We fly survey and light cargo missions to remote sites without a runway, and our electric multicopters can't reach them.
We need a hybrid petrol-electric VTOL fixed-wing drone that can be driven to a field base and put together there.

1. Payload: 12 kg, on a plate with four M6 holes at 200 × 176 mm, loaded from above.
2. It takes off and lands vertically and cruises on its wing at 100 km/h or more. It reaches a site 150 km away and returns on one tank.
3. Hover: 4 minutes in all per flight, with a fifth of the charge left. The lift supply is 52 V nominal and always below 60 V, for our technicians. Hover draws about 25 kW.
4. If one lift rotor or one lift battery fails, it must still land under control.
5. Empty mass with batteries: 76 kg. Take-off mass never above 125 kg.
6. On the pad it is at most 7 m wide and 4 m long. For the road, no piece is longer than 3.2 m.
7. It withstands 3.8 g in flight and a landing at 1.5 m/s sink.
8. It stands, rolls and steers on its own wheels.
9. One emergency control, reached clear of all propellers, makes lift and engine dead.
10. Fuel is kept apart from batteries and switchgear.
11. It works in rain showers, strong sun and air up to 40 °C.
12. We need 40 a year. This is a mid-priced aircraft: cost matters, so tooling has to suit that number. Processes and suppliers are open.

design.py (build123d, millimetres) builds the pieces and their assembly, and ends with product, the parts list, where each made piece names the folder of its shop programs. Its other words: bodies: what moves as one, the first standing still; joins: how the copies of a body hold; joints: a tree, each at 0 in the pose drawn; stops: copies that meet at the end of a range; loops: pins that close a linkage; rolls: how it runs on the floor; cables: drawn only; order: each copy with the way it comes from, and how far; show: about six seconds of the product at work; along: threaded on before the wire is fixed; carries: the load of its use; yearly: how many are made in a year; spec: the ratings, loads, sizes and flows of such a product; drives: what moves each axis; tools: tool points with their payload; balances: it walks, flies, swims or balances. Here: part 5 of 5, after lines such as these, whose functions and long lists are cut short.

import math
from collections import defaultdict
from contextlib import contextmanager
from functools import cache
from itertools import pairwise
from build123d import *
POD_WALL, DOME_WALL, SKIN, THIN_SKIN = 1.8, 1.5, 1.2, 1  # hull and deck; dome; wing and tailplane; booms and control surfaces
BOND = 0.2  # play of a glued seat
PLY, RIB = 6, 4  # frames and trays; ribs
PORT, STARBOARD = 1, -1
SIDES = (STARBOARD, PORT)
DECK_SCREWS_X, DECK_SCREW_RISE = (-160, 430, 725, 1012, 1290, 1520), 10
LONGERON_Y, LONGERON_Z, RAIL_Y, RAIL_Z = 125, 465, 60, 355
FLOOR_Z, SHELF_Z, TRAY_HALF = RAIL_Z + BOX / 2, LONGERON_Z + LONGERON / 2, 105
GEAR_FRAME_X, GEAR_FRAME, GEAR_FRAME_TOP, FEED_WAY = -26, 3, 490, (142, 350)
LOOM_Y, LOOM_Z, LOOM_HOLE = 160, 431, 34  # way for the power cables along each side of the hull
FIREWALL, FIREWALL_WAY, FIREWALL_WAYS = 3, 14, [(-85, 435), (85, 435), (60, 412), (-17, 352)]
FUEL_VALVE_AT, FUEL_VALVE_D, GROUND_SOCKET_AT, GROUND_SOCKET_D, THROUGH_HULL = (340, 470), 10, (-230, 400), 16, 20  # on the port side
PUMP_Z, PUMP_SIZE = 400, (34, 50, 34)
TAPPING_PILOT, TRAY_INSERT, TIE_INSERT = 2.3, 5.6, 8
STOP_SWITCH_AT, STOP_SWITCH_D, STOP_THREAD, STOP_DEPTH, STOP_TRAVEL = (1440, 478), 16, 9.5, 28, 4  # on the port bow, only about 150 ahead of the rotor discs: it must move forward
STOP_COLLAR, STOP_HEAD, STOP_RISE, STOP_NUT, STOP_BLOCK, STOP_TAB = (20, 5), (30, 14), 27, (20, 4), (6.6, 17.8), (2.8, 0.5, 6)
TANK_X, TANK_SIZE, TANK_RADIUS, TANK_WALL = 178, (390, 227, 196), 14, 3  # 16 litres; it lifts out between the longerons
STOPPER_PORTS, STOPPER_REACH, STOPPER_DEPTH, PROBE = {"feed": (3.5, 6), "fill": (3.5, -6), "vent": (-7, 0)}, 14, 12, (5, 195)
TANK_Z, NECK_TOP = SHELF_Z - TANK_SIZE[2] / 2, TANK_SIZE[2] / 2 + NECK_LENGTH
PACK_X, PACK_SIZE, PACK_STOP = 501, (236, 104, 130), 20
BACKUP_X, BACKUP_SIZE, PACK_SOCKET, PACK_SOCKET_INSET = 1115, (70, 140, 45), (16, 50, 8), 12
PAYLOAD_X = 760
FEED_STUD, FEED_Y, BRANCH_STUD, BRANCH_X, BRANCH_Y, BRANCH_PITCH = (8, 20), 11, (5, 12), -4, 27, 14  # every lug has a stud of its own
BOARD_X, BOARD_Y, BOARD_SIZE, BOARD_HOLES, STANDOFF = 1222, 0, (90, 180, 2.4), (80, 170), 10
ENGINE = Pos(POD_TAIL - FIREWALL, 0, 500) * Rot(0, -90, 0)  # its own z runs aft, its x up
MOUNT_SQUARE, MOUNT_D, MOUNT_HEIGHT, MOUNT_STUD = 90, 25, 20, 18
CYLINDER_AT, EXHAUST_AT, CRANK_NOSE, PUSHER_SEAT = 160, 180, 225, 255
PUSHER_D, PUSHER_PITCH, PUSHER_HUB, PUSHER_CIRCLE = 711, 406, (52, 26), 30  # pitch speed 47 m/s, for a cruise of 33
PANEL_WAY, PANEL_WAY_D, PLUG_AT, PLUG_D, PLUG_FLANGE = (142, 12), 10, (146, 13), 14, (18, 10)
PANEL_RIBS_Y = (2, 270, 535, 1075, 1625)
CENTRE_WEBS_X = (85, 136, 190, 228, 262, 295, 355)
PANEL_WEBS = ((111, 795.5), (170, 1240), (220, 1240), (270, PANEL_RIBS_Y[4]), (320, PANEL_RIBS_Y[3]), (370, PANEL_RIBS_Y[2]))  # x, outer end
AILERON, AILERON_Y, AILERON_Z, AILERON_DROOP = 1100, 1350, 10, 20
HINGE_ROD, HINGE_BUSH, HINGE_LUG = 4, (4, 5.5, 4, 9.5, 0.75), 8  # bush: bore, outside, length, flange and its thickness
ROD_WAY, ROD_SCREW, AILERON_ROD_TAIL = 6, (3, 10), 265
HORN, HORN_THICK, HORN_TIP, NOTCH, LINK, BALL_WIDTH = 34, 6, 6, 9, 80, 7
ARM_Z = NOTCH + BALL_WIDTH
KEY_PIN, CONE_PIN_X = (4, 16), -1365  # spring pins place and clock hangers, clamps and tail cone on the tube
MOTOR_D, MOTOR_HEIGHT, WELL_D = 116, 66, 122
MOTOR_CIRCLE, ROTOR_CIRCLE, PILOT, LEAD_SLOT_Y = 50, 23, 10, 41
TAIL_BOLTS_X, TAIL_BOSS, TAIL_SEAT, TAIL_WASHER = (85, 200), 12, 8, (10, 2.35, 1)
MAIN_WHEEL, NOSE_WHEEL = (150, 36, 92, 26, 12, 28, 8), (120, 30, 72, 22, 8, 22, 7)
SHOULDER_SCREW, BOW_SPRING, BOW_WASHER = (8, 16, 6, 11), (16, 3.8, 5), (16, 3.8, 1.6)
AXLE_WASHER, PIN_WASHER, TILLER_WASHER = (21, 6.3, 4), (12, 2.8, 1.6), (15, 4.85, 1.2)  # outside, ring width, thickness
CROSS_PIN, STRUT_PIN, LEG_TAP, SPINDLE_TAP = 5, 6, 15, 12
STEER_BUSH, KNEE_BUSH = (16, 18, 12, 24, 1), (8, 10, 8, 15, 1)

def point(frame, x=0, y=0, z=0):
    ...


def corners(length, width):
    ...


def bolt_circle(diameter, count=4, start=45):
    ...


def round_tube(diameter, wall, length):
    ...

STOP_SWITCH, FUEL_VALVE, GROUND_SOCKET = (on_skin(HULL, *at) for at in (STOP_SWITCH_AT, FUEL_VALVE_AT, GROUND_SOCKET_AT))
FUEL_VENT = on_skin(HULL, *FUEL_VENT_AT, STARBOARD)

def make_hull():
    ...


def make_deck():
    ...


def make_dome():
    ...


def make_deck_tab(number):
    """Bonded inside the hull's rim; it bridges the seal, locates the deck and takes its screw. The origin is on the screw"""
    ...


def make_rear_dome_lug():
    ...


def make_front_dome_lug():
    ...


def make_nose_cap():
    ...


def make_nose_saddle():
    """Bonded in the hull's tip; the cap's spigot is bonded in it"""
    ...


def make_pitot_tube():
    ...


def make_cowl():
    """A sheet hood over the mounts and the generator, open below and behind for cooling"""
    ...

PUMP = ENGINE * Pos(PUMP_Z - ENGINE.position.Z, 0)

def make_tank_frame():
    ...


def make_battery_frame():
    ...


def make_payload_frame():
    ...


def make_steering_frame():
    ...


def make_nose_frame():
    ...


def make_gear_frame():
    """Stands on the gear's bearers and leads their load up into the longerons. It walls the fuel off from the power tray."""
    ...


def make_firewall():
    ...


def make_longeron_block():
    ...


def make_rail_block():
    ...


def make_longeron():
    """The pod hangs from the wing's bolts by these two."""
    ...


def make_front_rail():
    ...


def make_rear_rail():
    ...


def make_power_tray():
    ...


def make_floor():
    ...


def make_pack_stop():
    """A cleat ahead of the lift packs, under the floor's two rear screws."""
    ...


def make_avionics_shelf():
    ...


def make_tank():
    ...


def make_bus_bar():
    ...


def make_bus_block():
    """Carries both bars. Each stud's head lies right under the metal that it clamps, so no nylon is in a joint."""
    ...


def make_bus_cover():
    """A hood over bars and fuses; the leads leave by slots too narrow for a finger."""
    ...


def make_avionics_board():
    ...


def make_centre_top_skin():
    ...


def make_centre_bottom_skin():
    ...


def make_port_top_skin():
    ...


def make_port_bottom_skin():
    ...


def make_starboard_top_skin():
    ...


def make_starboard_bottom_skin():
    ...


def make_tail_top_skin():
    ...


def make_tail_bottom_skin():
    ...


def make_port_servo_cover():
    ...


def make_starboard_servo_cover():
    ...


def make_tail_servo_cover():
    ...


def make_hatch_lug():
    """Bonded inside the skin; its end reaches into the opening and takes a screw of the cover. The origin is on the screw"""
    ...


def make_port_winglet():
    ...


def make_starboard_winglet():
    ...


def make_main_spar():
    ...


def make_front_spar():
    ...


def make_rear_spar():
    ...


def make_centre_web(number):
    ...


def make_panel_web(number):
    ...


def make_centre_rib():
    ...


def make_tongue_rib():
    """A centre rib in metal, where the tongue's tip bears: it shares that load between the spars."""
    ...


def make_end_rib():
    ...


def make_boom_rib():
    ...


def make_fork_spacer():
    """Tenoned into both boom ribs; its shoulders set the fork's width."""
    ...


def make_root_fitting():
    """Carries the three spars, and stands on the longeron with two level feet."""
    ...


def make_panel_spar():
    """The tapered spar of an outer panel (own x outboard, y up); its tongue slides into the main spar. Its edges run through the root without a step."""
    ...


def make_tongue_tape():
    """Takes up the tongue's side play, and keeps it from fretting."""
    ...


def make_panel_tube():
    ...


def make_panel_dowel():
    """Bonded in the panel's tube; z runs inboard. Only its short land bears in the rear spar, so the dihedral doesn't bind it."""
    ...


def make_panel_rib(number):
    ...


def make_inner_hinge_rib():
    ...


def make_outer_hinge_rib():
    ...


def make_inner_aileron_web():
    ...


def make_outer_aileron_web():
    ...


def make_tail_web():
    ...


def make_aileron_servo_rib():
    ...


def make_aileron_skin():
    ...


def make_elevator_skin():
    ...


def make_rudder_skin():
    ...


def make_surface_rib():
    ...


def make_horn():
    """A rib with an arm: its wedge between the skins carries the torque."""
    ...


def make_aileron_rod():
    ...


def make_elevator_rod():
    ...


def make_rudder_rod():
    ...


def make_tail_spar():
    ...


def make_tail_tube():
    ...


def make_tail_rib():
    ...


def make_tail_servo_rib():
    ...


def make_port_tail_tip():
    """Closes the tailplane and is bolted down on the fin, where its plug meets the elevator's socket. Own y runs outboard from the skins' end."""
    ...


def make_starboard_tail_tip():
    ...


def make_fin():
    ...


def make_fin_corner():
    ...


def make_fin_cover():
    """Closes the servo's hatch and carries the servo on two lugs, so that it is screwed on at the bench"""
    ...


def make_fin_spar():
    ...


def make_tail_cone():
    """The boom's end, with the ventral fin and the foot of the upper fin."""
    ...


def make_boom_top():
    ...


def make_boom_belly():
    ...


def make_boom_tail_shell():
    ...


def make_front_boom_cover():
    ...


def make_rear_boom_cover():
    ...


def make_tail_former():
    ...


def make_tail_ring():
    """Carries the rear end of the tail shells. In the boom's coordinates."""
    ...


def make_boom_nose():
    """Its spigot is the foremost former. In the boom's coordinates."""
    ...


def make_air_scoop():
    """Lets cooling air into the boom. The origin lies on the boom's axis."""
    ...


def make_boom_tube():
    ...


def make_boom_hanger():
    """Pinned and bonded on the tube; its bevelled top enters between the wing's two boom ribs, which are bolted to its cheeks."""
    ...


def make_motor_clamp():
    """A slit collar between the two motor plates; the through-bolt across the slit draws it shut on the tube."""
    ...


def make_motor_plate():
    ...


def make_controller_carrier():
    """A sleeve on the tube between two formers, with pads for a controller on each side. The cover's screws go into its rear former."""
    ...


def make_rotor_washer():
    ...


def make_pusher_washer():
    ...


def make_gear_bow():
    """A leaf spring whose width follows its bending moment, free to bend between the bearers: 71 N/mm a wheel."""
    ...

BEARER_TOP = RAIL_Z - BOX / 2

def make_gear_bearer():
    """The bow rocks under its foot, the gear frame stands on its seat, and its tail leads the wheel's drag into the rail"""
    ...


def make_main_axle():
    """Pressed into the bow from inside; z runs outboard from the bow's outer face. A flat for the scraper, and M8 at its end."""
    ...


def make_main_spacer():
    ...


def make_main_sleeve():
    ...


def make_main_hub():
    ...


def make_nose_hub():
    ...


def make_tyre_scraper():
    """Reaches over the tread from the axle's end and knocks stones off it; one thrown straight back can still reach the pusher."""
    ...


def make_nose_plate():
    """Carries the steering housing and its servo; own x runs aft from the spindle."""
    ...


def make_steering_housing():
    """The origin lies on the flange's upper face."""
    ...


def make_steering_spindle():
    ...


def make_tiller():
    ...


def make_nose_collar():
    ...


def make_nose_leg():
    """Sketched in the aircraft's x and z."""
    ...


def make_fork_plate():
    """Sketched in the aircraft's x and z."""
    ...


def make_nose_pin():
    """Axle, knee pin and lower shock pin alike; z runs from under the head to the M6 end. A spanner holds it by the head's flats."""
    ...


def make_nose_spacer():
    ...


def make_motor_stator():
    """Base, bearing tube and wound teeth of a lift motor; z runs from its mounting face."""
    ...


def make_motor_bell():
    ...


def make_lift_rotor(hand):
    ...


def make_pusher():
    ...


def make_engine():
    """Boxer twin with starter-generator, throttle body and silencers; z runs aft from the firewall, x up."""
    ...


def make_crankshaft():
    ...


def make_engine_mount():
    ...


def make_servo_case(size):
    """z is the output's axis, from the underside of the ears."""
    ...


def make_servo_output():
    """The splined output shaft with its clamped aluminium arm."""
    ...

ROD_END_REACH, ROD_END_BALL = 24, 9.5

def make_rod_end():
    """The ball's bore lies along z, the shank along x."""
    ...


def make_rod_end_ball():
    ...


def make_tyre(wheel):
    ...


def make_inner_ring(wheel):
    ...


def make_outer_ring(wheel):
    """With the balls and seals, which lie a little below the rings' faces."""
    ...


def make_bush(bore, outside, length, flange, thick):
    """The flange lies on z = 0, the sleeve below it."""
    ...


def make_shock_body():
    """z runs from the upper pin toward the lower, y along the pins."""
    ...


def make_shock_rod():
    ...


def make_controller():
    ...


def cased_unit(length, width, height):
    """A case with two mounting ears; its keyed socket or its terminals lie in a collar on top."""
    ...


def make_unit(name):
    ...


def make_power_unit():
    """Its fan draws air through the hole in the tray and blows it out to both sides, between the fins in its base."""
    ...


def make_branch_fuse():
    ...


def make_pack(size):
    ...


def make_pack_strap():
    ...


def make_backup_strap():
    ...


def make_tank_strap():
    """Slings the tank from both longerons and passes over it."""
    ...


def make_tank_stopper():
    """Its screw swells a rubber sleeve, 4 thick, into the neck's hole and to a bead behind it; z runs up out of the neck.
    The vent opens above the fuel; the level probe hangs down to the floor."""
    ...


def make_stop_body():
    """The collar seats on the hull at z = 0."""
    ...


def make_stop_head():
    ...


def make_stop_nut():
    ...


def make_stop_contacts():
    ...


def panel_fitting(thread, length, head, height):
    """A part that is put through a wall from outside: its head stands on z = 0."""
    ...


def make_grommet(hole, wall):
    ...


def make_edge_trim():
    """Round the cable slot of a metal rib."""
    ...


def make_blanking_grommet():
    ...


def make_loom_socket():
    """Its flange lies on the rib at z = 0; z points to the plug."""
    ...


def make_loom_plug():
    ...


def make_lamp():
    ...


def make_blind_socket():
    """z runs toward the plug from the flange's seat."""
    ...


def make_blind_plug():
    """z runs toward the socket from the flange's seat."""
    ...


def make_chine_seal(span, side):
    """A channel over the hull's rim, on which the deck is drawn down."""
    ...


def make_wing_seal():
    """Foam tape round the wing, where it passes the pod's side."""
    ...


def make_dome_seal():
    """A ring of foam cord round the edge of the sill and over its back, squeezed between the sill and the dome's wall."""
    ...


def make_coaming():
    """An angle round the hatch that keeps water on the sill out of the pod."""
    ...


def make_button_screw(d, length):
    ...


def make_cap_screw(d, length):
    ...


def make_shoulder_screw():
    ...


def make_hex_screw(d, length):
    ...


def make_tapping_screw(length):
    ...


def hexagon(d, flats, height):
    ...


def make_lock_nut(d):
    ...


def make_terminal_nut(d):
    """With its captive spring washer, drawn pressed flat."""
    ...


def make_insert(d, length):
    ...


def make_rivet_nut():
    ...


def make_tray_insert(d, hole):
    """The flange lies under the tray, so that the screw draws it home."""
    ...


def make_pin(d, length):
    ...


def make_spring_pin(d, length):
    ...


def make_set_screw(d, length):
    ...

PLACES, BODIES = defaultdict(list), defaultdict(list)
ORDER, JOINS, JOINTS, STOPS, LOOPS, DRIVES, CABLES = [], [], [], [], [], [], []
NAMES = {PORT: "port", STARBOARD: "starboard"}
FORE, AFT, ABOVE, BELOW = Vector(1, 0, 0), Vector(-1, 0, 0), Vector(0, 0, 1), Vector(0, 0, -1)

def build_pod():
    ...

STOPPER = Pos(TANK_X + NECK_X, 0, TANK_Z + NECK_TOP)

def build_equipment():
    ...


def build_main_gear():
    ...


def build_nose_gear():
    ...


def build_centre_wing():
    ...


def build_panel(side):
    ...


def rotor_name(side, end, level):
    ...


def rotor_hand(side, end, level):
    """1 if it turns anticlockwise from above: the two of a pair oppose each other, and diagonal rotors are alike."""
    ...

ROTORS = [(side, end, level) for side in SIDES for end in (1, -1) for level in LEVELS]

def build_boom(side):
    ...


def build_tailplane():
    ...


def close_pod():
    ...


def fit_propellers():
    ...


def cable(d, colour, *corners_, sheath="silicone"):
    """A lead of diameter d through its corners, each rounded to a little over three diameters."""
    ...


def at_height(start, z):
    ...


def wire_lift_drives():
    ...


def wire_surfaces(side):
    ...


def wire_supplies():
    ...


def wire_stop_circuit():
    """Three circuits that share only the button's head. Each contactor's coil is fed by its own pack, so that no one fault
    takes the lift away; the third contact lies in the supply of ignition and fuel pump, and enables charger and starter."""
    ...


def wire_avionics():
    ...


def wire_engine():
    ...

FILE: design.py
def lay_fuel_hoses():
    """All leave the tank by its top. The vent loops 140 above the full tank before it goes overboard;
    the feed runs in one length to the pump, which is outside the firewall, so no joint lies among the electrics."""
    def hose(*corners_):
        cable(6, "yellow", *corners_, sheath="plastic")

    def from_tank(name, z, drop):
        start = point(STOPPER, *STOPPER_PORTS[name], STOPPER_REACH)
        return start, at_height(start, z), at_height(drop, z), drop

    feed_y, feed_z = FIREWALL_WAYS[-1]
    suction, delivery = point(PUMP, -PUMP_SIZE[0] / 2, feed_y, 24), point(PUMP, PUMP_SIZE[0] / 2 - 3.5, 0, PUMP_SIZE[2])
    injector, pickup = point(ENGINE, -75, 0, 116), point(STOPPER, *STOPPER_PORTS["feed"], -STOPPER_DEPTH)
    floor, bilge = TANK_Z - TANK_SIZE[2] / 2 + TANK_WALL + 3, BEARER_TOP - 20
    hose(pickup, at_height(pickup, TANK_Z), (TANK_X, pickup.Y, floor), (TANK_X - 120, pickup.Y, floor))  # the pickup, on the tank's floor
    hose(*from_tank("feed", 545, Vector(pickup.X, *FEED_WAY)), (-80, *FEED_WAY), (-195, 110, bilge), (-270, feed_y, bilge), (-320, feed_y, feed_z),
         at_height(suction, feed_z), suction)
    cable(6, "orange", delivery, delivery + AFT * 20, injector + FORE * 20, injector)  # PTFE in a silicone fire sleeve, to the throttle body
    hose(*from_tank("fill", 565, point(FUEL_VALVE, z=-THROUGH_HULL - 28)), point(FUEL_VALVE, z=-THROUGH_HULL))
    hose(*from_tank("vent", 625, Vector(pickup.X, -FEED_WAY[0], TANK_Z)), *[point(FUEL_VENT, z=-THROUGH_HULL - reach) for reach in (12, 0)])


build_pod()
build_nose_gear()
build_main_gear()
build_equipment()
build_centre_wing()
for each_side in SIDES:
    build_boom(each_side)
build_tailplane()
for each_side in SIDES:
    build_panel(each_side)
    wire_surfaces(each_side)
close_pod()
fit_propellers()
wire_lift_drives()
wire_supplies()
wire_stop_circuit()
wire_avionics()
wire_engine()
lay_fuel_hoses()


def copies(piece, shape):
    return [where * shape for where in PLACES[piece]]


if __name__ == "__main__":
    assembly = Compound(children=[
        *copies("Hull", make_hull()),  # Hull
        *copies("Deck", make_deck()),  # Deck
        *copies("Dome", make_dome()),  # Dome
        *copies("Centre top skin", make_centre_top_skin()),  # Centre top skin
        *copies("Centre bottom skin", make_centre_bottom_skin()),  # Centre bottom skin
        *copies("Port top skin", make_port_top_skin()),  # Port top skin
        *copies("Port bottom skin", make_port_bottom_skin()),  # Port bottom skin
        *copies("Starboard top skin", make_starboard_top_skin()),  # Starboard top skin
        *copies("Starboard bottom skin", make_starboard_bottom_skin()),  # Starboard bottom skin
        *copies("Tail top skin", make_tail_top_skin()),  # Tail top skin
        *copies("Tail bottom skin", make_tail_bottom_skin()),  # Tail bottom skin
        *copies("Aileron skin", make_aileron_skin()),  # Aileron skin
        *copies("Elevator skin", make_elevator_skin()),  # Elevator skin
        *copies("Rudder skin", make_rudder_skin()),  # Rudder skin
        *copies("Boom top", make_boom_top()),  # Boom top
        *copies("Boom belly", make_boom_belly()),  # Boom belly
        *copies("Boom tail shell", make_boom_tail_shell()),  # Boom tail shell
        *copies("Front boom cover", make_front_boom_cover()),  # Front boom cover
        *copies("Rear boom cover", make_rear_boom_cover()),  # Rear boom cover
        *copies("Port winglet", make_port_winglet()),  # Port winglet
        *copies("Starboard winglet", make_starboard_winglet()),  # Starboard winglet
        *copies("Port tail tip", make_port_tail_tip()),  # Port tail tip
        *copies("Starboard tail tip", make_starboard_tail_tip()),  # Starboard tail tip
        *copies("Fin", make_fin()),  # Fin
        *copies("Fin corner", make_fin_corner()),  # Fin corner
        *copies("Fin cover", make_fin_cover()),  # Fin cover
        *copies("Tail cone", make_tail_cone()),  # Tail cone
        *copies("Boom nose", make_boom_nose()),  # Boom nose
        *copies("Port servo cover", make_port_servo_cover()),  # Port servo cover
        *copies("Starboard servo cover", make_starboard_servo_cover()),  # Starboard servo cover
        *copies("Tail servo cover", make_tail_servo_cover()),  # Tail servo cover
        *copies("Deck tab 1", make_deck_tab(1)),  # Deck tab 1
        *copies("Deck tab 2", make_deck_tab(2)),  # Deck tab 2
        *copies("Deck tab 3", make_deck_tab(3)),  # Deck tab 3
        *copies("Deck tab 4", make_deck_tab(4)),  # Deck tab 4
        *copies("Deck tab 5", make_deck_tab(5)),  # Deck tab 5
        *copies("Deck tab 6", make_deck_tab(6)),  # Deck tab 6
        *copies("Rear dome lug", make_rear_dome_lug()),  # Rear dome lug
        *copies("Front dome lug", make_front_dome_lug()),  # Front dome lug
        *copies("Bus block", make_bus_block()),  # Bus block
        *copies("Bus cover", make_bus_cover()),  # Bus cover
        *copies("Controller carrier", make_controller_carrier()),  # Controller carrier
        *copies("Tail former", make_tail_former()),  # Tail former
        *copies("Tail ring", make_tail_ring()),  # Tail ring
        *copies("Hatch lug", make_hatch_lug()),  # Hatch lug
        *copies("Air scoop", make_air_scoop()),  # Air scoop
        *copies("Tank", make_tank()),  # Tank
        *copies("Tank frame", make_tank_frame()),  # Tank frame
        *copies("Battery frame", make_battery_frame()),  # Battery frame
        *copies("Payload frame", make_payload_frame()),  # Payload frame
        *copies("Steering frame", make_steering_frame()),  # Steering frame
        *copies("Nose frame", make_nose_frame()),  # Nose frame
        *copies("Power tray", make_power_tray()),  # Power tray
        *copies("Floor", make_floor()),  # Floor
        *copies("Avionics shelf", make_avionics_shelf()),  # Avionics shelf
        *copies("Centre rib", make_centre_rib()),  # Centre rib
        *copies("End rib", make_end_rib()),  # End rib
        *copies("Panel rib 1", make_panel_rib(1)),  # Panel rib 1
        *copies("Panel rib 2", make_panel_rib(2)),  # Panel rib 2
        *copies("Panel rib 3", make_panel_rib(3)),  # Panel rib 3
        *copies("Panel rib 4", make_panel_rib(4)),  # Panel rib 4
        *copies("Panel rib 5", make_panel_rib(5)),  # Panel rib 5
        *copies("Surface rib", make_surface_rib()),  # Surface rib
        *copies("Pack stop", make_pack_stop()),  # Pack stop
        *copies("Inner aileron web", make_inner_aileron_web()),  # Inner aileron web
        *copies("Outer aileron web", make_outer_aileron_web()),  # Outer aileron web
        *copies("Tail web", make_tail_web()),  # Tail web
        *copies("Centre web 1", make_centre_web(1)),  # Centre web 1
        *copies("Centre web 2", make_centre_web(2)),  # Centre web 2
        *copies("Centre web 3", make_centre_web(3)),  # Centre web 3
        *copies("Centre web 4", make_centre_web(4)),  # Centre web 4
        *copies("Centre web 5", make_centre_web(5)),  # Centre web 5
        *copies("Centre web 6", make_centre_web(6)),  # Centre web 6
        *copies("Centre web 7", make_centre_web(7)),  # Centre web 7
        *copies("Panel web 1", make_panel_web(1)),  # Panel web 1
        *copies("Panel web 2", make_panel_web(2)),  # Panel web 2
        *copies("Panel web 3", make_panel_web(3)),  # Panel web 3
        *copies("Panel web 4", make_panel_web(4)),  # Panel web 4
        *copies("Panel web 5", make_panel_web(5)),  # Panel web 5
        *copies("Panel web 6", make_panel_web(6)),  # Panel web 6
        *copies("Gear frame", make_gear_frame()),  # Gear frame
        *copies("Firewall", make_firewall()),  # Firewall
        *copies("Nose plate", make_nose_plate()),  # Nose plate
        *copies("Boom rib", make_boom_rib()),  # Boom rib
        *copies("Tongue rib", make_tongue_rib()),  # Tongue rib
        *copies("Fork spacer", make_fork_spacer()),  # Fork spacer
        *copies("Root fitting", make_root_fitting()),  # Root fitting
        *copies("Inner hinge rib", make_inner_hinge_rib()),  # Inner hinge rib
        *copies("Outer hinge rib", make_outer_hinge_rib()),  # Outer hinge rib
        *copies("Aileron servo rib", make_aileron_servo_rib()),  # Aileron servo rib
        *copies("Tail rib", make_tail_rib()),  # Tail rib
        *copies("Tail servo rib", make_tail_servo_rib()),  # Tail servo rib
        *copies("Horn", make_horn()),  # Horn
        *copies("Tiller", make_tiller()),  # Tiller
        *copies("Front rail", make_front_rail()),  # Front rail
        *copies("Rear rail", make_rear_rail()),  # Rear rail
        *copies("Rear spar", make_rear_spar()),  # Rear spar
        *copies("Panel tube", make_panel_tube()),  # Panel tube
        *copies("Panel dowel", make_panel_dowel()),  # Panel dowel
        *copies("Tail spar", make_tail_spar()),  # Tail spar
        *copies("Tail tube", make_tail_tube()),  # Tail tube
        *copies("Fin spar", make_fin_spar()),  # Fin spar
        *copies("Boom tube", make_boom_tube()),  # Boom tube
        *copies("Boom hanger", make_boom_hanger()),  # Boom hanger
        *copies("Motor clamp", make_motor_clamp()),  # Motor clamp
        *copies("Gear bearer", make_gear_bearer()),  # Gear bearer
        *copies("Longeron block", make_longeron_block()),  # Longeron block
        *copies("Rail block", make_rail_block()),  # Rail block
        *copies("Nose cap", make_nose_cap()),  # Nose cap
        *copies("Nose saddle", make_nose_saddle()),  # Nose saddle
        *copies("Pitot tube", make_pitot_tube()),  # Pitot tube
        *copies("Main spacer", make_main_spacer()),  # Main spacer
        *copies("Main sleeve", make_main_sleeve()),  # Main sleeve
        *copies("Nose spacer", make_nose_spacer()),  # Nose spacer
        *copies("Nose hub", make_nose_hub()),  # Nose hub
        *copies("Motor plate", make_motor_plate()),  # Motor plate
        *copies("Rotor washer", make_rotor_washer()),  # Rotor washer
        *copies("Pusher washer", make_pusher_washer()),  # Pusher washer
        *copies("Main hub", make_main_hub()),  # Main hub
        *copies("Steering housing", make_steering_housing()),  # Steering housing
        *copies("Nose collar", make_nose_collar()),  # Nose collar
        *copies("Tyre scraper", make_tyre_scraper()),  # Tyre scraper
        *copies("Cowl", make_cowl()),  # Cowl
        *copies("Panel spar", make_panel_spar()),  # Panel spar
        *copies("Main spar", make_main_spar()),  # Main spar
        *copies("Front spar", make_front_spar()),  # Front spar
        *copies("Longeron", make_longeron()),  # Longeron
        *copies("Gear bow", make_gear_bow()),  # Gear bow
        *copies("Nose leg", make_nose_leg()),  # Nose leg
        *copies("Fork plate", make_fork_plate()),  # Fork plate
        *copies("Main axle", make_main_axle()),  # Main axle
        *copies("Nose pin", make_nose_pin()),  # Nose pin
        *copies("Steering spindle", make_steering_spindle()),  # Steering spindle
        *copies("Aileron rod", make_aileron_rod()),  # Aileron rod
        *copies("Elevator rod", make_elevator_rod()),  # Elevator rod
        *copies("Rudder rod", make_rudder_rod()),  # Rudder rod
        *copies("Bus bar", make_bus_bar()),  # Bus bar
        *copies("Avionics board", make_avionics_board()),  # Avionics board
        *copies("Lift motor stator", make_motor_stator()),  # Lift motor stator
        *copies("Lift motor bell", make_motor_bell()),  # Lift motor bell
        *copies("Right hand propeller", make_lift_rotor(1)),  # Right hand propeller
        *copies("Left hand propeller", make_lift_rotor(-1)),  # Left hand propeller
        *copies("Motor controller", make_controller()),  # Motor controller
        *copies("Engine", make_engine()),  # Engine
        *copies("Crankshaft", make_crankshaft()),  # Crankshaft
        *copies("Engine mount", make_engine_mount()),  # Engine mount
        *copies("Pusher propeller", make_pusher()),  # Pusher propeller
        *copies("Large servo", make_servo_case("Large")),  # Large servo
        *copies("Large servo output", make_servo_output()),  # Large servo output
        *copies("Small servo", make_servo_case("Small")),  # Small servo
        *copies("Small servo output", make_servo_output()),  # Small servo output
        *copies("Rod end", make_rod_end()),  # Rod end
        *copies("Rod end ball", make_rod_end_ball()),  # Rod end ball
        *copies("Pushrod", make_pin(4, -50)),  # Pushrod
        *copies("Hinge bush", make_bush(*HINGE_BUSH)),  # Hinge bush
        *copies("Steering bush", make_bush(*STEER_BUSH)),  # Steering bush
        *copies("Knee bush", make_bush(*KNEE_BUSH)),  # Knee bush
        *copies("Gas strut tube", make_shock_body()),  # Gas strut tube
        *copies("Gas strut rod", make_shock_rod()),  # Gas strut rod
        *copies("Strut pin", make_pin(STRUT_PIN, 30)),  # Strut pin
        *copies("Cross pin", make_spring_pin(CROSS_PIN, 50)),  # Cross pin
        *copies("Key pin", make_spring_pin(*KEY_PIN)),  # Key pin
        *copies("Main tyre", make_tyre(MAIN_WHEEL)),  # Main tyre
        *copies("Main bearing inner", make_inner_ring(MAIN_WHEEL)),  # Main bearing inner
        *copies("Main bearing outer", make_outer_ring(MAIN_WHEEL)),  # Main bearing outer
        *copies("Nose tyre", make_tyre(NOSE_WHEEL)),  # Nose tyre
        *copies("Nose bearing inner", make_inner_ring(NOSE_WHEEL)),  # Nose bearing inner
        *copies("Nose bearing outer", make_outer_ring(NOSE_WHEEL)),  # Nose bearing outer
        *copies("Power unit", make_power_unit()),  # Power unit
        *copies("Ignition unit", make_unit("Ignition unit")),  # Ignition unit
        *copies("Contactor", make_unit("Contactor")),  # Contactor
        *copies("Fuse", make_unit("Fuse")),  # Fuse
        *copies("Branch fuse", make_branch_fuse()),  # Branch fuse
        *copies("Charge fuse", make_unit("Charge fuse")),  # Charge fuse
        *copies("Backup fuse", make_unit("Backup fuse")),  # Backup fuse
        *copies("Autopilot", make_unit("Autopilot")),  # Autopilot
        *copies("Radio", make_unit("Radio")),  # Radio
        *copies("Satellite receiver", make_unit("Satellite receiver")),  # Satellite receiver
        *copies("Lift pack", make_pack(PACK_SIZE)),  # Lift pack
        *copies("Backup battery", make_pack(BACKUP_SIZE)),  # Backup battery
        *copies("Backup strap", make_backup_strap()),  # Backup strap
        *copies("Pack strap", make_pack_strap()),  # Pack strap
        *copies("Tank strap", make_tank_strap()),  # Tank strap
        *copies("Tank stopper", make_tank_stopper()),  # Tank stopper
        *copies("Fuel valve", panel_fitting(FUEL_VALVE_D, THROUGH_HULL, 16, 8)),  # Fuel valve
        *copies("Fuel vent", panel_fitting(FUEL_VALVE_D, THROUGH_HULL, 14, 6)),  # Fuel vent
        *copies("Ground socket", panel_fitting(GROUND_SOCKET_D, THROUGH_HULL, 24, 10)),  # Ground socket
        *copies("Socket nut", hexagon(GROUND_SOCKET_D, 19, 4)),  # Socket nut
        *copies("Valve nut", hexagon(FUEL_VALVE_D, 14, 3)),  # Valve nut
        *copies("Fuel pump", cased_unit(*PUMP_SIZE)),  # Fuel pump
        *copies("Stop button body", make_stop_body()),  # Stop button body
        *copies("Stop button head", make_stop_head()),  # Stop button head
        *copies("Stop button nut", make_stop_nut()),  # Stop button nut
        *copies("Stop button contacts", make_stop_contacts()),  # Stop button contacts
        *copies("Aerial", panel_fitting(6.4, 8, 14, 22)),  # Aerial
        *copies("Port rear chine seal", make_chine_seal("rear", PORT)),  # Port rear chine seal
        *copies("Starboard rear chine seal", make_chine_seal("rear", STARBOARD)),  # Starboard rear chine seal
        *copies("Port front chine seal", make_chine_seal("front", PORT)),  # Port front chine seal
        *copies("Starboard front chine seal", make_chine_seal("front", STARBOARD)),  # Starboard front chine seal
        *copies("Wing seal", make_wing_seal()),  # Wing seal
        *copies("Dome seal", make_dome_seal()),  # Dome seal
        *copies("Coaming", make_coaming()),  # Coaming
        *copies("Grommet", make_grommet(FIREWALL_WAY, FIREWALL)),  # Grommet
        *copies("Rib grommet", make_grommet(PANEL_WAY_D, RIB)),  # Rib grommet
        *copies("Loom grommet", make_grommet(LOOM_HOLE, GEAR_FRAME)),  # Loom grommet
        *copies("Blanking grommet", make_blanking_grommet()),  # Blanking grommet
        *copies("Edge trim", make_edge_trim()),  # Edge trim
        *copies("Tongue tape", make_tongue_tape()),  # Tongue tape
        *copies("Port lamp", make_lamp()),  # Port lamp
        *copies("Starboard lamp", make_lamp()),  # Starboard lamp
        *copies("Wing socket", make_blind_socket()),  # Wing socket
        *copies("Wing plug", make_blind_plug()),  # Wing plug
        *copies("Tail socket", make_blind_socket()),  # Tail socket
        *copies("Tail plug", make_blind_plug()),  # Tail plug
        *copies("Loom socket", make_loom_socket()),  # Loom socket
        *copies("Loom plug", make_loom_plug()),  # Loom plug
        *copies("Standoff", hexagon(3, 5.5, STANDOFF)),  # Standoff
        *copies("Rivet nut", make_rivet_nut()),  # Rivet nut
        *copies("Tray insert", make_tray_insert(4, TRAY_INSERT)),  # Tray insert
        *copies("Tie-down insert", make_tray_insert(6, TIE_INSERT)),  # Tie-down insert
        *copies("Tail washer", round_tube(*TAIL_WASHER)),  # Tail washer
        *copies("Set screw", make_set_screw(*ROD_SCREW)),  # Set screw
        *copies("Tiller washer", round_tube(*TILLER_WASHER)),  # Tiller washer
        *copies("Pin washer", round_tube(*PIN_WASHER)),  # Pin washer
        *copies("Jam nut", hexagon(4, 7, 3.2)),  # Jam nut
        *copies("Axle washer", round_tube(*AXLE_WASHER)),  # Axle washer
        *copies("Bow spring", round_tube(*BOW_SPRING)),  # Bow spring
        *copies("Bow washer", round_tube(*BOW_WASHER)),  # Bow washer
        *copies("Shoulder screw", make_shoulder_screw()),  # Shoulder screw
        *copies("Hex M5x12", make_hex_screw(*BRANCH_STUD)),  # Hex M5x12
        *copies("Hex M8x20", make_hex_screw(*FEED_STUD)),  # Hex M8x20
        *copies("Terminal nut M5", make_terminal_nut(5)),  # Terminal nut M5
        *copies("Terminal nut M8", make_terminal_nut(8)),  # Terminal nut M8
        *copies("Insert M3", make_insert(3, 6)),  # Insert M3
        *copies("Insert M4", make_insert(4, 6)),  # Insert M4
        *copies("Insert M5", make_insert(5, 10)),  # Insert M5
        *copies("Tapping screw", make_tapping_screw(9.5)),  # Tapping screw
        *copies("Tray screw", make_tapping_screw(13)),  # Tray screw
        *copies("Cleat screw", make_tapping_screw(19)),  # Cleat screw
        *copies("Button M3x6", make_button_screw(3, 6)),  # Button M3x6
        *copies("Button M3x8", make_button_screw(3, 8)),  # Button M3x8
        *copies("Button M3x10", make_button_screw(3, 10)),  # Button M3x10
        *copies("Button M4x8", make_button_screw(4, 8)),  # Button M4x8
        *copies("Button M4x10", make_button_screw(4, 10)),  # Button M4x10
        *copies("Button M4x12", make_button_screw(4, 12)),  # Button M4x12
        *copies("Button M4x30", make_button_screw(4, 30)),  # Button M4x30
        *copies("Button M5x10", make_button_screw(5, 10)),  # Button M5x10
        *copies("Button M5x12", make_button_screw(5, 12)),  # Button M5x12
        *copies("Button M6x12", make_button_screw(6, 12)),  # Button M6x12
        *copies("Button M8x20", make_button_screw(8, 20)),  # Button M8x20
        *copies("Cap M4x25", make_cap_screw(4, 25)),  # Cap M4x25
        *copies("Cap M5x25", make_cap_screw(5, 25)),  # Cap M5x25
        *copies("Cap M5x40", make_cap_screw(5, 40)),  # Cap M5x40
        *copies("Cap M5x60", make_cap_screw(5, 60)),  # Cap M5x60
        *copies("Cap M5x90", make_cap_screw(5, 90)),  # Cap M5x90
        *copies("Cap M6x16", make_cap_screw(6, 16)),  # Cap M6x16
        *copies("Cap M8x55", make_cap_screw(8, 55)),  # Cap M8x55
        *copies("Lock nut M4", make_lock_nut(4)),  # Lock nut M4
        *copies("Lock nut M5", make_lock_nut(5)),  # Lock nut M5
        *copies("Lock nut M6", make_lock_nut(6)),  # Lock nut M6
        *copies("Lock nut M8", make_lock_nut(8)),  # Lock nut M8
    ])


# ---------------------------------------------------------------- the product
WHITE, GREY, BLACK, RED = "white paint", "#3a444e paint", "black anodised", "red anodised"
MOTOR = "brushless outrunner lift motor 116 x 60, 120 KV, 52 V, 6 kW peak, two sealed ball bearings"
PETROL = "petrol motor, two-stroke boxer twin 150 cc, 10.8 kW, with 600 W starter-generator, injection and silencers"
SERVO = {"Large": "sealed brushless servo 60 x 30, 18 to 32 V, 2 A, steel gears 300:1, magnetic encoder, 10 N m, with arm",
         "Small": "sealed brushless servo 40 x 20, 18 to 32 V, 1.2 A, steel gears 300:1, magnetic encoder, 6 N m, with arm"}
STOP = "emergency stop button 16 mm, 30 mm head, twist release, 3 NC"
LOOM = "rectangular connector, keyed and latched, 8 power contacts of 70 A (130 A for ten seconds) and 18 signal contacts"
STRUT = "gas spring with fork and eye 6/15, oil damped, stroke 25, length 90, 250 N"


def made(material, finish, *names):
    return {name: {"folder": name.lower().replace(" ", "_"), "material": material, "finish": finish} for name in names}


def numbered(name, places):
    return [f"{name} {k}" for k in range(1, len(places) + 1)]


def bought(name, material, finish, grams, threads=None, **more):
    return {"bought": name, "material": material, "finish": finish, "grams": grams, **({"threads": threads} if threads else {}), **more}


def thread(d, pitch, start, end, places=((0, 0),), male=False):
    return [{"male": male, "d": d, "pitch": pitch, "from": [x, y, start], "to": [x, y, end]} for x, y in places]


def rotors_at(turns):
    return {rotor_name(side, end, level): 360 * turns * rotor_hand(side, end, level) for side, end, level in ROTORS}


def controls(roll, pitch, yaw):
    return {f"{NAMES[side]} {surface}": angle for side in SIDES
            for surface, angle in (("aileron", side * roll - AILERON_DROOP), ("elevator", pitch), ("rudder", yaw))}


STANDARDS = {"Button": "ISO7380", "Cap": "ISO4762", "Hex": "ISO4017", "Lock nut": "ISO10511"}

product = {
    "name": "Twin-boom hybrid VTOL fixed-wing drone",
    "yearly": 40,
    "pieces": {
        **made("ASA", GREY, "Hull"),
        **made("ASA", WHITE, "Deck", "Dome", "Centre top skin", "Centre bottom skin", "Port top skin", "Port bottom skin",
               "Starboard top skin", "Starboard bottom skin", "Tail top skin", "Tail bottom skin", "Aileron skin", "Elevator skin",
               "Rudder skin", "Boom top", "Boom belly", "Boom tail shell", "Front boom cover", "Rear boom cover"),
        **made("PA12", WHITE, "Port winglet", "Starboard winglet", "Port tail tip", "Starboard tail tip", "Fin", "Fin corner", "Fin cover",
               "Tail cone", "Boom nose", "Port servo cover", "Starboard servo cover", "Tail servo cover"),
        **made("PA12", "grey plastic", *numbered("Deck tab", DECK_SCREWS_X), "Rear dome lug", "Front dome lug", "Nose saddle",
               "Bus block", "Bus cover", "Controller carrier", "Tail former", "Tail ring", "Hatch lug"),
        **made("PA12", "#d9b860 plastic", "Air scoop"),
        **made("HDPE", "#e8e4d0 plastic", "Tank"),
        **made("plywood", "plywood", "Tank frame", "Battery frame", "Payload frame", "Steering frame", "Nose frame", "Power tray", "Floor",
               "Avionics shelf", "Centre rib", "End rib", *numbered("Panel rib", PANEL_RIBS_Y),
               *numbered("Centre web", CENTRE_WEBS_X), *numbered("Panel web", PANEL_WEBS),
               "Surface rib", "Pack stop", "Inner aileron web", "Outer aileron web", "Tail web"),
        **made("aluminium 6061-T6", "aluminium", "Gear frame", "Firewall", "Nose plate", "Boom rib", "Root fitting", "Inner hinge rib",
               "Outer hinge rib", "Aileron servo rib", "Tail rib", "Tail servo rib", "Horn", "Tiller", "Front rail", "Rear rail",
               "Rear spar", "Panel tube", "Tail spar", "Tail tube", "Fin spar", "Boom tube", "Boom hanger", "Motor clamp", "Gear bearer",
               "Main spar", "Front spar", "Longeron", "Longeron block", "Rail block", "Tongue rib", "Fork spacer",
               "Nose cap", "Pitot tube", "Main spacer", "Main sleeve", "Nose spacer", "Nose hub"),
        **made("aluminium 6061-T6", BLACK, "Motor plate", "Rotor washer", "Pusher washer", "Main hub", "Steering housing", "Panel dowel"),
        **made("aluminium 6061-T6", RED, "Nose collar"),
        **made("aluminium 5052-H32", RED, "Tyre scraper"),
        **made("aluminium 5052-H32", "aluminium", "Cowl"),
        **made("aluminium 7075-T6", "grey anodised", "Panel spar"),
        **made("aluminium 7075-T6", BLACK, "Gear bow", "Nose leg", "Fork plate"),
        **made("alloy steel 42CrMo4", "nickel", "Main axle", "Nose pin", "Steering spindle"),
        **made("stainless steel 303", "stainless steel", "Aileron rod", "Elevator rod", "Rudder rod"),
        **made("copper", "tin", "Bus bar"),
        **made("FR4", "green plastic", "Avionics board"),
        "Lift motor stator": bought(MOTOR, "aluminium, copper and steel", "dark grey anodised", 600, thread(5, 0.8, 0, 8, bolt_circle(MOTOR_CIRCLE))),
        "Lift motor bell": bought(MOTOR, "aluminium and steel", "aluminium", 400, thread(4, 0.7, MOTOR_HEIGHT, MOTOR_HEIGHT - 9, bolt_circle(ROTOR_CIRCLE))),
        "Right hand propeller": bought("carbon propeller 32 x 11, right-hand", "carbon laminate", "black plastic", 150),
        "Left hand propeller": bought("carbon propeller 32 x 11, left-hand", "carbon laminate", "black plastic", 150),
        "Motor controller": bought("three-phase speed controller 14S, 180 A, blade parking, potted in a finned case", "aluminium", BLACK, 190),
        "Engine": bought(PETROL, "aluminium", "dark grey anodised", 4200, thread(6, 1, MOUNT_HEIGHT, MOUNT_HEIGHT + 20, corners(MOUNT_SQUARE, MOUNT_SQUARE))),
        "Crankshaft": bought(PETROL, "steel", "steel", 700, thread(5, 0.8, PUSHER_SEAT, PUSHER_SEAT - 14, bolt_circle(PUSHER_CIRCLE, 6))),
        "Engine mount": bought("rubber buffer mount 25 x 20 M6, two studs 18 mm", "steel", "black", 32,
                               thread(6, 1, 0, -MOUNT_STUD, male=True) + thread(6, 1, MOUNT_HEIGHT, MOUNT_HEIGHT + MOUNT_STUD, male=True)),
        "Pusher propeller": bought("carbon pusher propeller 28 x 16", "carbon laminate", "black plastic", 280),
        "Large servo": bought(SERVO["Large"], "aluminium", BLACK, 185),
        "Large servo output": bought(SERVO["Large"], "aluminium", RED, 12, thread(4, 0.7, ARM_Z - RIB / 2, ARM_Z + RIB / 2, [(0, -HORN)])),
        "Small servo": bought(SERVO["Small"], "aluminium", BLACK, 75),
        "Small servo output": bought(SERVO["Small"], "aluminium", RED, 12, thread(4, 0.7, ARM_Z - RIB / 2, ARM_Z + RIB / 2, [(0, -HORN)])),
        "Rod end": bought("female rod end M4, bore 4", "aluminium", BLACK, 4,
                          [{"male": False, "d": 4, "pitch": 0.7, "from": [ROD_END_REACH, 0, 0], "to": [ROD_END_REACH - 12, 0, 0]}]),
        "Rod end ball": bought("female rod end M4, bore 4", "bearing steel", "chrome", 2),
        "Pushrod": {"bought": "ROD M4x50"},
        "Hinge bush": bought("flanged plain bush 4 x 5.5 x 4, flange 9.5, plastic", "plastic", "dark grey plastic", 0.2),
        "Steering bush": bought("flanged plain bush 16 x 18 x 12, flange 24, plastic", "plastic", "dark grey plastic", 1.3),
        "Knee bush": bought("flanged plain bush 8 x 10 x 8, flange 15, plastic", "plastic", "dark grey plastic", 0.5),
        "Gas strut tube": bought(STRUT, "stainless steel", "stainless steel", 40),
        "Gas strut rod": bought(STRUT, "stainless steel", "chrome", 25),
        "Strut pin": bought("centre-grooved pin ISO 8742 6 x 30", "stainless steel", "stainless steel", 6.6),
        "Cross pin": bought("slotted spring pin ISO 8752 5 x 50, heavy duty, 17.54 kN", "spring steel", "oiled spring steel", 4.6),
        "Key pin": bought("slotted spring pin ISO 8752 4 x 16, heavy duty", "spring steel", "oiled spring steel", 1),
        "Main tyre": bought("cushion tyre 150 x 36 for a 92 rim", "rubber", "black rubber", 230),
        "Nose tyre": bought("cushion tyre 120 x 30 for a 72 rim", "rubber", "black rubber", 125),
        "Main bearing inner": {"bought": "BEARING 6001"},
        "Main bearing outer": {"bought": "BEARING 6001"},

        "Nose bearing inner": {"bought": "BEARING 608"},
        "Nose bearing outer": {"bought": "BEARING 608"},
        "Lift pack": bought("lithium battery pack 14S, 52 V, 22 Ah, 25 C, with protection and thermistor, balancer, CAN monitor and a fused 3 A tap",
                            "lithium cells", "blue plastic", 6400),
        "Backup battery": bought("lithium battery pack 6S, 22 V, 6 Ah, with protection and thermistor", "lithium cells", "blue plastic", 850),
        "Power unit": bought("fan-cooled generator power unit 600 W with CAN: 28 V outputs of 15 A and 5 A, 14S charger and engine starter with an enable input",
                             "aluminium", BLACK, 520),
        "Ignition unit": bought("ignition and injection controller, twin cylinder, 28 V, CAN", "aluminium", "aluminium", 160),
        "Contactor": bought("sealed DC contactor 500 A with precharge, economised coil 32 to 95 V", "plastic", "black plastic", 400),
        "Fuse": bought("bolt-down fuse 500 A, 80 V, in its covered holder", "plastic", "red plastic", 90),
        "Branch fuse": bought("bolt-down MIDI fuse 125 A, 70 V", "copper and plastic", "blue plastic", 5),
        "Autopilot": bought("autopilot 5 V with three damped inertial sensors, barometer and airspeed sensor", "aluminium", "orange plastic", 130),
        "Radio": bought("telemetry radio 900 MHz, 5 V, 1 W", "aluminium", "aluminium", 60),
        "Satellite receiver": bought("GNSS receiver with patch aerial and compass, 5 V", "plastic", "black plastic", 35),
        "Aerial": bought("stub aerial 900 MHz", "plastic", "grey plastic", 8),
        "Charge fuse": bought("blade fuse 20 A, 80 V, in its covered holder", "plastic", "black plastic", 18),
        "Backup fuse": bought("blade fuse 15 A, 58 V, in its covered holder", "plastic", "black plastic", 18),
        "Stop button body": bought(STOP, "PA6", "black plastic", 5, thread(STOP_SWITCH_D, 1, -STOP_THREAD, -0.5, male=True)),
        "Stop button head": bought(STOP, "PA6", "red plastic", 6),
        "Stop button nut": bought(STOP, "PA6", "grey plastic", 1.5, thread(STOP_SWITCH_D, 1, -POD_WALL - STOP_NUT[1], -POD_WALL)),
        "Stop button contacts": bought(STOP, "PA6", "grey plastic", 5),
        "Fuel pump": bought("fuel pump 28 V 8 W, 3 bar, with filter, regulator and two push-in fittings for 6 mm tube", "aluminium", "aluminium", 140),
        "Fuel valve": bought("self-sealing bulkhead fuelling coupling M10 x 1, push-in for 6 mm tube", "brass", "nickel", 15, thread(10, 1, 0, -12, male=True)),
        "Fuel vent": bought("bulkhead vent M10 x 1 with flame gauze, push-in for 6 mm tube", "brass", "nickel", 12, thread(10, 1, 0, -12, male=True)),
        "Valve nut": bought("panel nut M10 x 1", "brass", "nickel", 2, thread(10, 1, 0, 3)),
        "Ground socket": bought("sealed ground power socket M16 x 1 with cap, 2 poles, keyed, 20 A", "brass", "nickel", 22, thread(GROUND_SOCKET_D, 1, 0, -12, male=True)),
        "Socket nut": bought("panel nut M16 x 1", "brass", "nickel", 4, thread(GROUND_SOCKET_D, 1, 0, 4)),
        "Tank stopper": bought("expanding tank bung for a 20 hole, with level probe, clunk pickup, roll-over valve and three push-in fittings for 6 mm tube",
                               "rubber FKM", "black rubber", 65),
        "Port lamp": bought("LED navigation lamp, red, 18 to 32 V, 1 W", "PC", "red plastic", 6),
        "Starboard lamp": bought("LED navigation lamp, green, 18 to 32 V, 1 W", "PC", "green plastic", 6),
        **{f"{joint} {half}": bought(f"blind-mate circular connector {half}, 3 poles, keyed, 10 A", "plastic", "black plastic", 7)
           for joint in ("Wing", "Tail") for half in ("socket", "plug")},
        "Loom socket": bought(LOOM, "plastic", "black plastic", 45),
        "Loom plug": bought(LOOM, "plastic", "black plastic", 40),
        **{f"{name.title()} {span} chine seal": bought(f"self-adhesive foam edge channel for 2 mm sheet, {length} long", "foam", "dark grey rubber", grams)
           for name in NAMES.values() for span, length, grams in (("rear", 240, 2), ("front", 1400, 10))},
        "Wing seal": bought("self-adhesive closed-cell foam tape 25 x 2, 930 long", "foam", "white rubber", 7),
        "Dome seal": bought("closed-cell foam cord, 7 across, 2480 long", "foam", "white rubber", 14),
        "Coaming": bought("self-adhesive rubber angle 8 x 10 x 1.5, 2100 long", "rubber EPDM", "black rubber", 62),
        "Tongue tape": bought("self-adhesive glass cloth wear tape 38 x 0.4, 330 long", "glass laminate", "brown plastic", 9),
        "Pack strap": bought("webbing strap 25 mm, hook and loop", "webbing", "black fabric", 25, flexible=True),
        "Backup strap": bought("webbing strap 25 mm, hook and loop, short", "webbing", "black fabric", 18, flexible=True),
        "Tank strap": bought("webbing strap 25 mm, hook and loop, long", "webbing", "black fabric", 32, flexible=True),
        "Grommet": bought("silicone grommet for a 14 hole in 3 mm", "silicone", "black rubber", 1),
        "Rib grommet": bought("rubber grommet for a 10 hole in 4 mm", "rubber", "black rubber", 0.6),
        "Loom grommet": bought("rubber grommet for a 34 hole in 6 mm", "rubber", "black rubber", 2),
        "Edge trim": bought("rubber edge trim for 4 mm plate, 170 long", "rubber", "black rubber", 3),
        "Blanking grommet": bought("rubber blanking grommet for a 50 hole in 1.5 mm", "rubber", "white rubber", 5),
        "Standoff": bought("hexagon standoff M3 x 10, tapped through", "brass", "nickel", 1.6, thread(3, 0.5, 0, STANDOFF)),
        "Rivet nut": bought("rivet nut M8, flat head", "steel", "zinc steel", 6, thread(8, 1.25, -2, -14)),
        "Shoulder screw": bought("shoulder screw ISO 7379 8 x 16, M6, 12.9", "steel", "blackened steel", 13,
                                 thread(6, 1, -SHOULDER_SCREW[1], -SHOULDER_SCREW[1] - SHOULDER_SCREW[3], male=True)),
        "Bow spring": bought("polyurethane buffer washer 16 x 8.4 x 5, 90 Shore A", "rubber", "black rubber", 1),
        "Bow washer": {"bought": "ISO7089 M8"},
        "Tray insert": bought("flanged knurled insert M4 for a 5.6 hole in 6 mm board", "brass", "brass", 1.2, thread(4, 0.7, 1, BOND - PLY)),
        "Tie-down insert": bought("flanged knurled insert M6 for an 8 hole in 6 mm board", "brass", "brass", 1.9, thread(6, 1, 1, BOND - PLY)),
        "Tail washer": {"bought": "ISO7089 M5"},
        "Set screw": {"bought": "ISO4026 M3x10"},
        "Cleat screw": {"bought": "TAPPING 2.9x19"},
        "Tiller washer": bought("large washer ISO 7093 M5", "stainless steel", "stainless steel", 1.5),
        "Axle washer": bought("thick washer DIN 7349 M8", "steel", "blackened steel", 9),
        "Pin washer": {"bought": "ISO7089 M6"},
        "Jam nut": {"bought": "ISO4032 M4"},
        **{f"Terminal nut M{d}": bought(f"hexagon nut M{d} with captive conical spring washer", "steel", "zinc steel", grams, thread(d, pitch, 0, d + 1))
           for d, pitch, grams in ((5, 0.8, 2), (8, 1.25, 8))},
        "Insert M3": {"bought": "INSERT M3x6"},
        "Insert M4": {"bought": "INSERT M4x6"},
        "Insert M5": {"bought": "INSERT M5x10"},
        "Tapping screw": {"bought": "TAPPING 2.9x9.5"},
        "Tray screw": {"bought": "TAPPING 2.9x13"},
        **{name: {"bought": name.replace(kind, standard)} for name in PLACES for kind, standard in STANDARDS.items() if name.startswith(f"{kind} M")},
    },
    "bodies": BODIES,
    "joins": JOINS,
    "joints": JOINTS,
    "stops": STOPS,
    "loops": LOOPS,
    "drives": DRIVES,
    "tools": [{"on": "Floor-1", "at": [PAYLOAD_X, 0, FLOOR_Z + PLY], "payload_kg": 12}],
    "carries": [{"on": ["Floor-1"], "newtons": 120}],
    "balances": True,
    "rolls": {"along": [1, 0, 0], "wheels": [["starboard wheel", "Main tyre-1"], ["port wheel", "Main tyre-2"], ["nose wheel", "Nose tyre-1"]]},
    # Rails
    #   52 V lift: two 14S packs, each through its 500 A fuse and contactor (35 mm2) to its own M8 studs on the bus bars
    #     480 A in hover, which one pack alone gives for a landing; 960 A for ten seconds at 5100 rpm, where the rotors lift 1.55 times the take-off weight
    #     through a 20 A fuse the power unit charges the packs from the generator or the ground socket, and draws on them for the starter
    #   28 V, 5 A, engine: power unit, stop button's third contact, ignition unit, fuel pump and the enable input of charger and starter
    #   28 V, 15 A, flight: power unit to the avionics board; servos (11 A if all stall) and lamps, each outlet behind its own fuse
    #   22 V backup: 6S battery, whose plug is the master switch, through a 15 A fuse straight to the board, whose diodes change over
    #   5 V, twice 1 A: two fused converters on the board, behind diodes of their own; autopilot, and through it radio, satellite receiver and level probe
    # Loads
    #   8 lift motors: their own three 10 mm2 phase leads to their controllers; each controller has 10 mm2 plus (125 A fuse) and minus from the bus bars,
    #     60 A in hover and 120 A at most, and a signal lead from the board; all pass the loom's connectors at the wing's root and at the boom
    #   aileron servos and lamps: board, root connector, centre wing, blind-mate connector, outer panel
    #   rudder and elevator servos: board, both loom connectors, boom tube, fin, and for the elevator a blind-mate connector; 0.6 V lost at stall
    #   steering servo: board
    #   engine: two plug leads, the throttle lead and the pump's lead from the ignition unit, which the board commands; generator lead to the power unit
    #   CAN bus from the board: power unit (starter, charger), ignition unit and both packs' monitors; the tank's level probe has an input of its own
    #   contactor coils: each from its own pack's fused tap through its own contact of the stop button, back to the minus bar
    #   stop button: isolates both packs and cuts ignition, fuel, charger and starter; the avionics stay on
    "cables": CABLES,
    "order": ORDER,
    "show": [
        {"move": {"roll": 400, "nose steering": 20, **controls(0, 0, 0)}, "seconds": 0.8},
        {"move": {"nose steering": -20, **controls(20, 25, 25)}, "seconds": 0.6},
        {"move": {"nose steering": 0, **controls(-20, -25, -25)}, "seconds": 0.6},
        {"move": {**rotors_at(1), **controls(0, 0, 0)}, "seconds": 0.8},
        {"move": {**rotors_at(6), "pusher": 720}, "seconds": 1.8, "steady": True},
        {"move": {"pusher": 2880, **controls(10, -10, 8)}, "seconds": 1.5, "steady": True},
    ],
    "spec": {"grams": 76000, "size": [3400, 6000, None], "volts": 52, "watts": 25000,
             "loads": [{"on": "Floor-1", "newtons": 450, "way": [0, 0, -1], "at": [PAYLOAD_X, RAIL_Y, FLOOR_Z + PLY]}]},  # the payload at 3.8 g, all over one rail
}
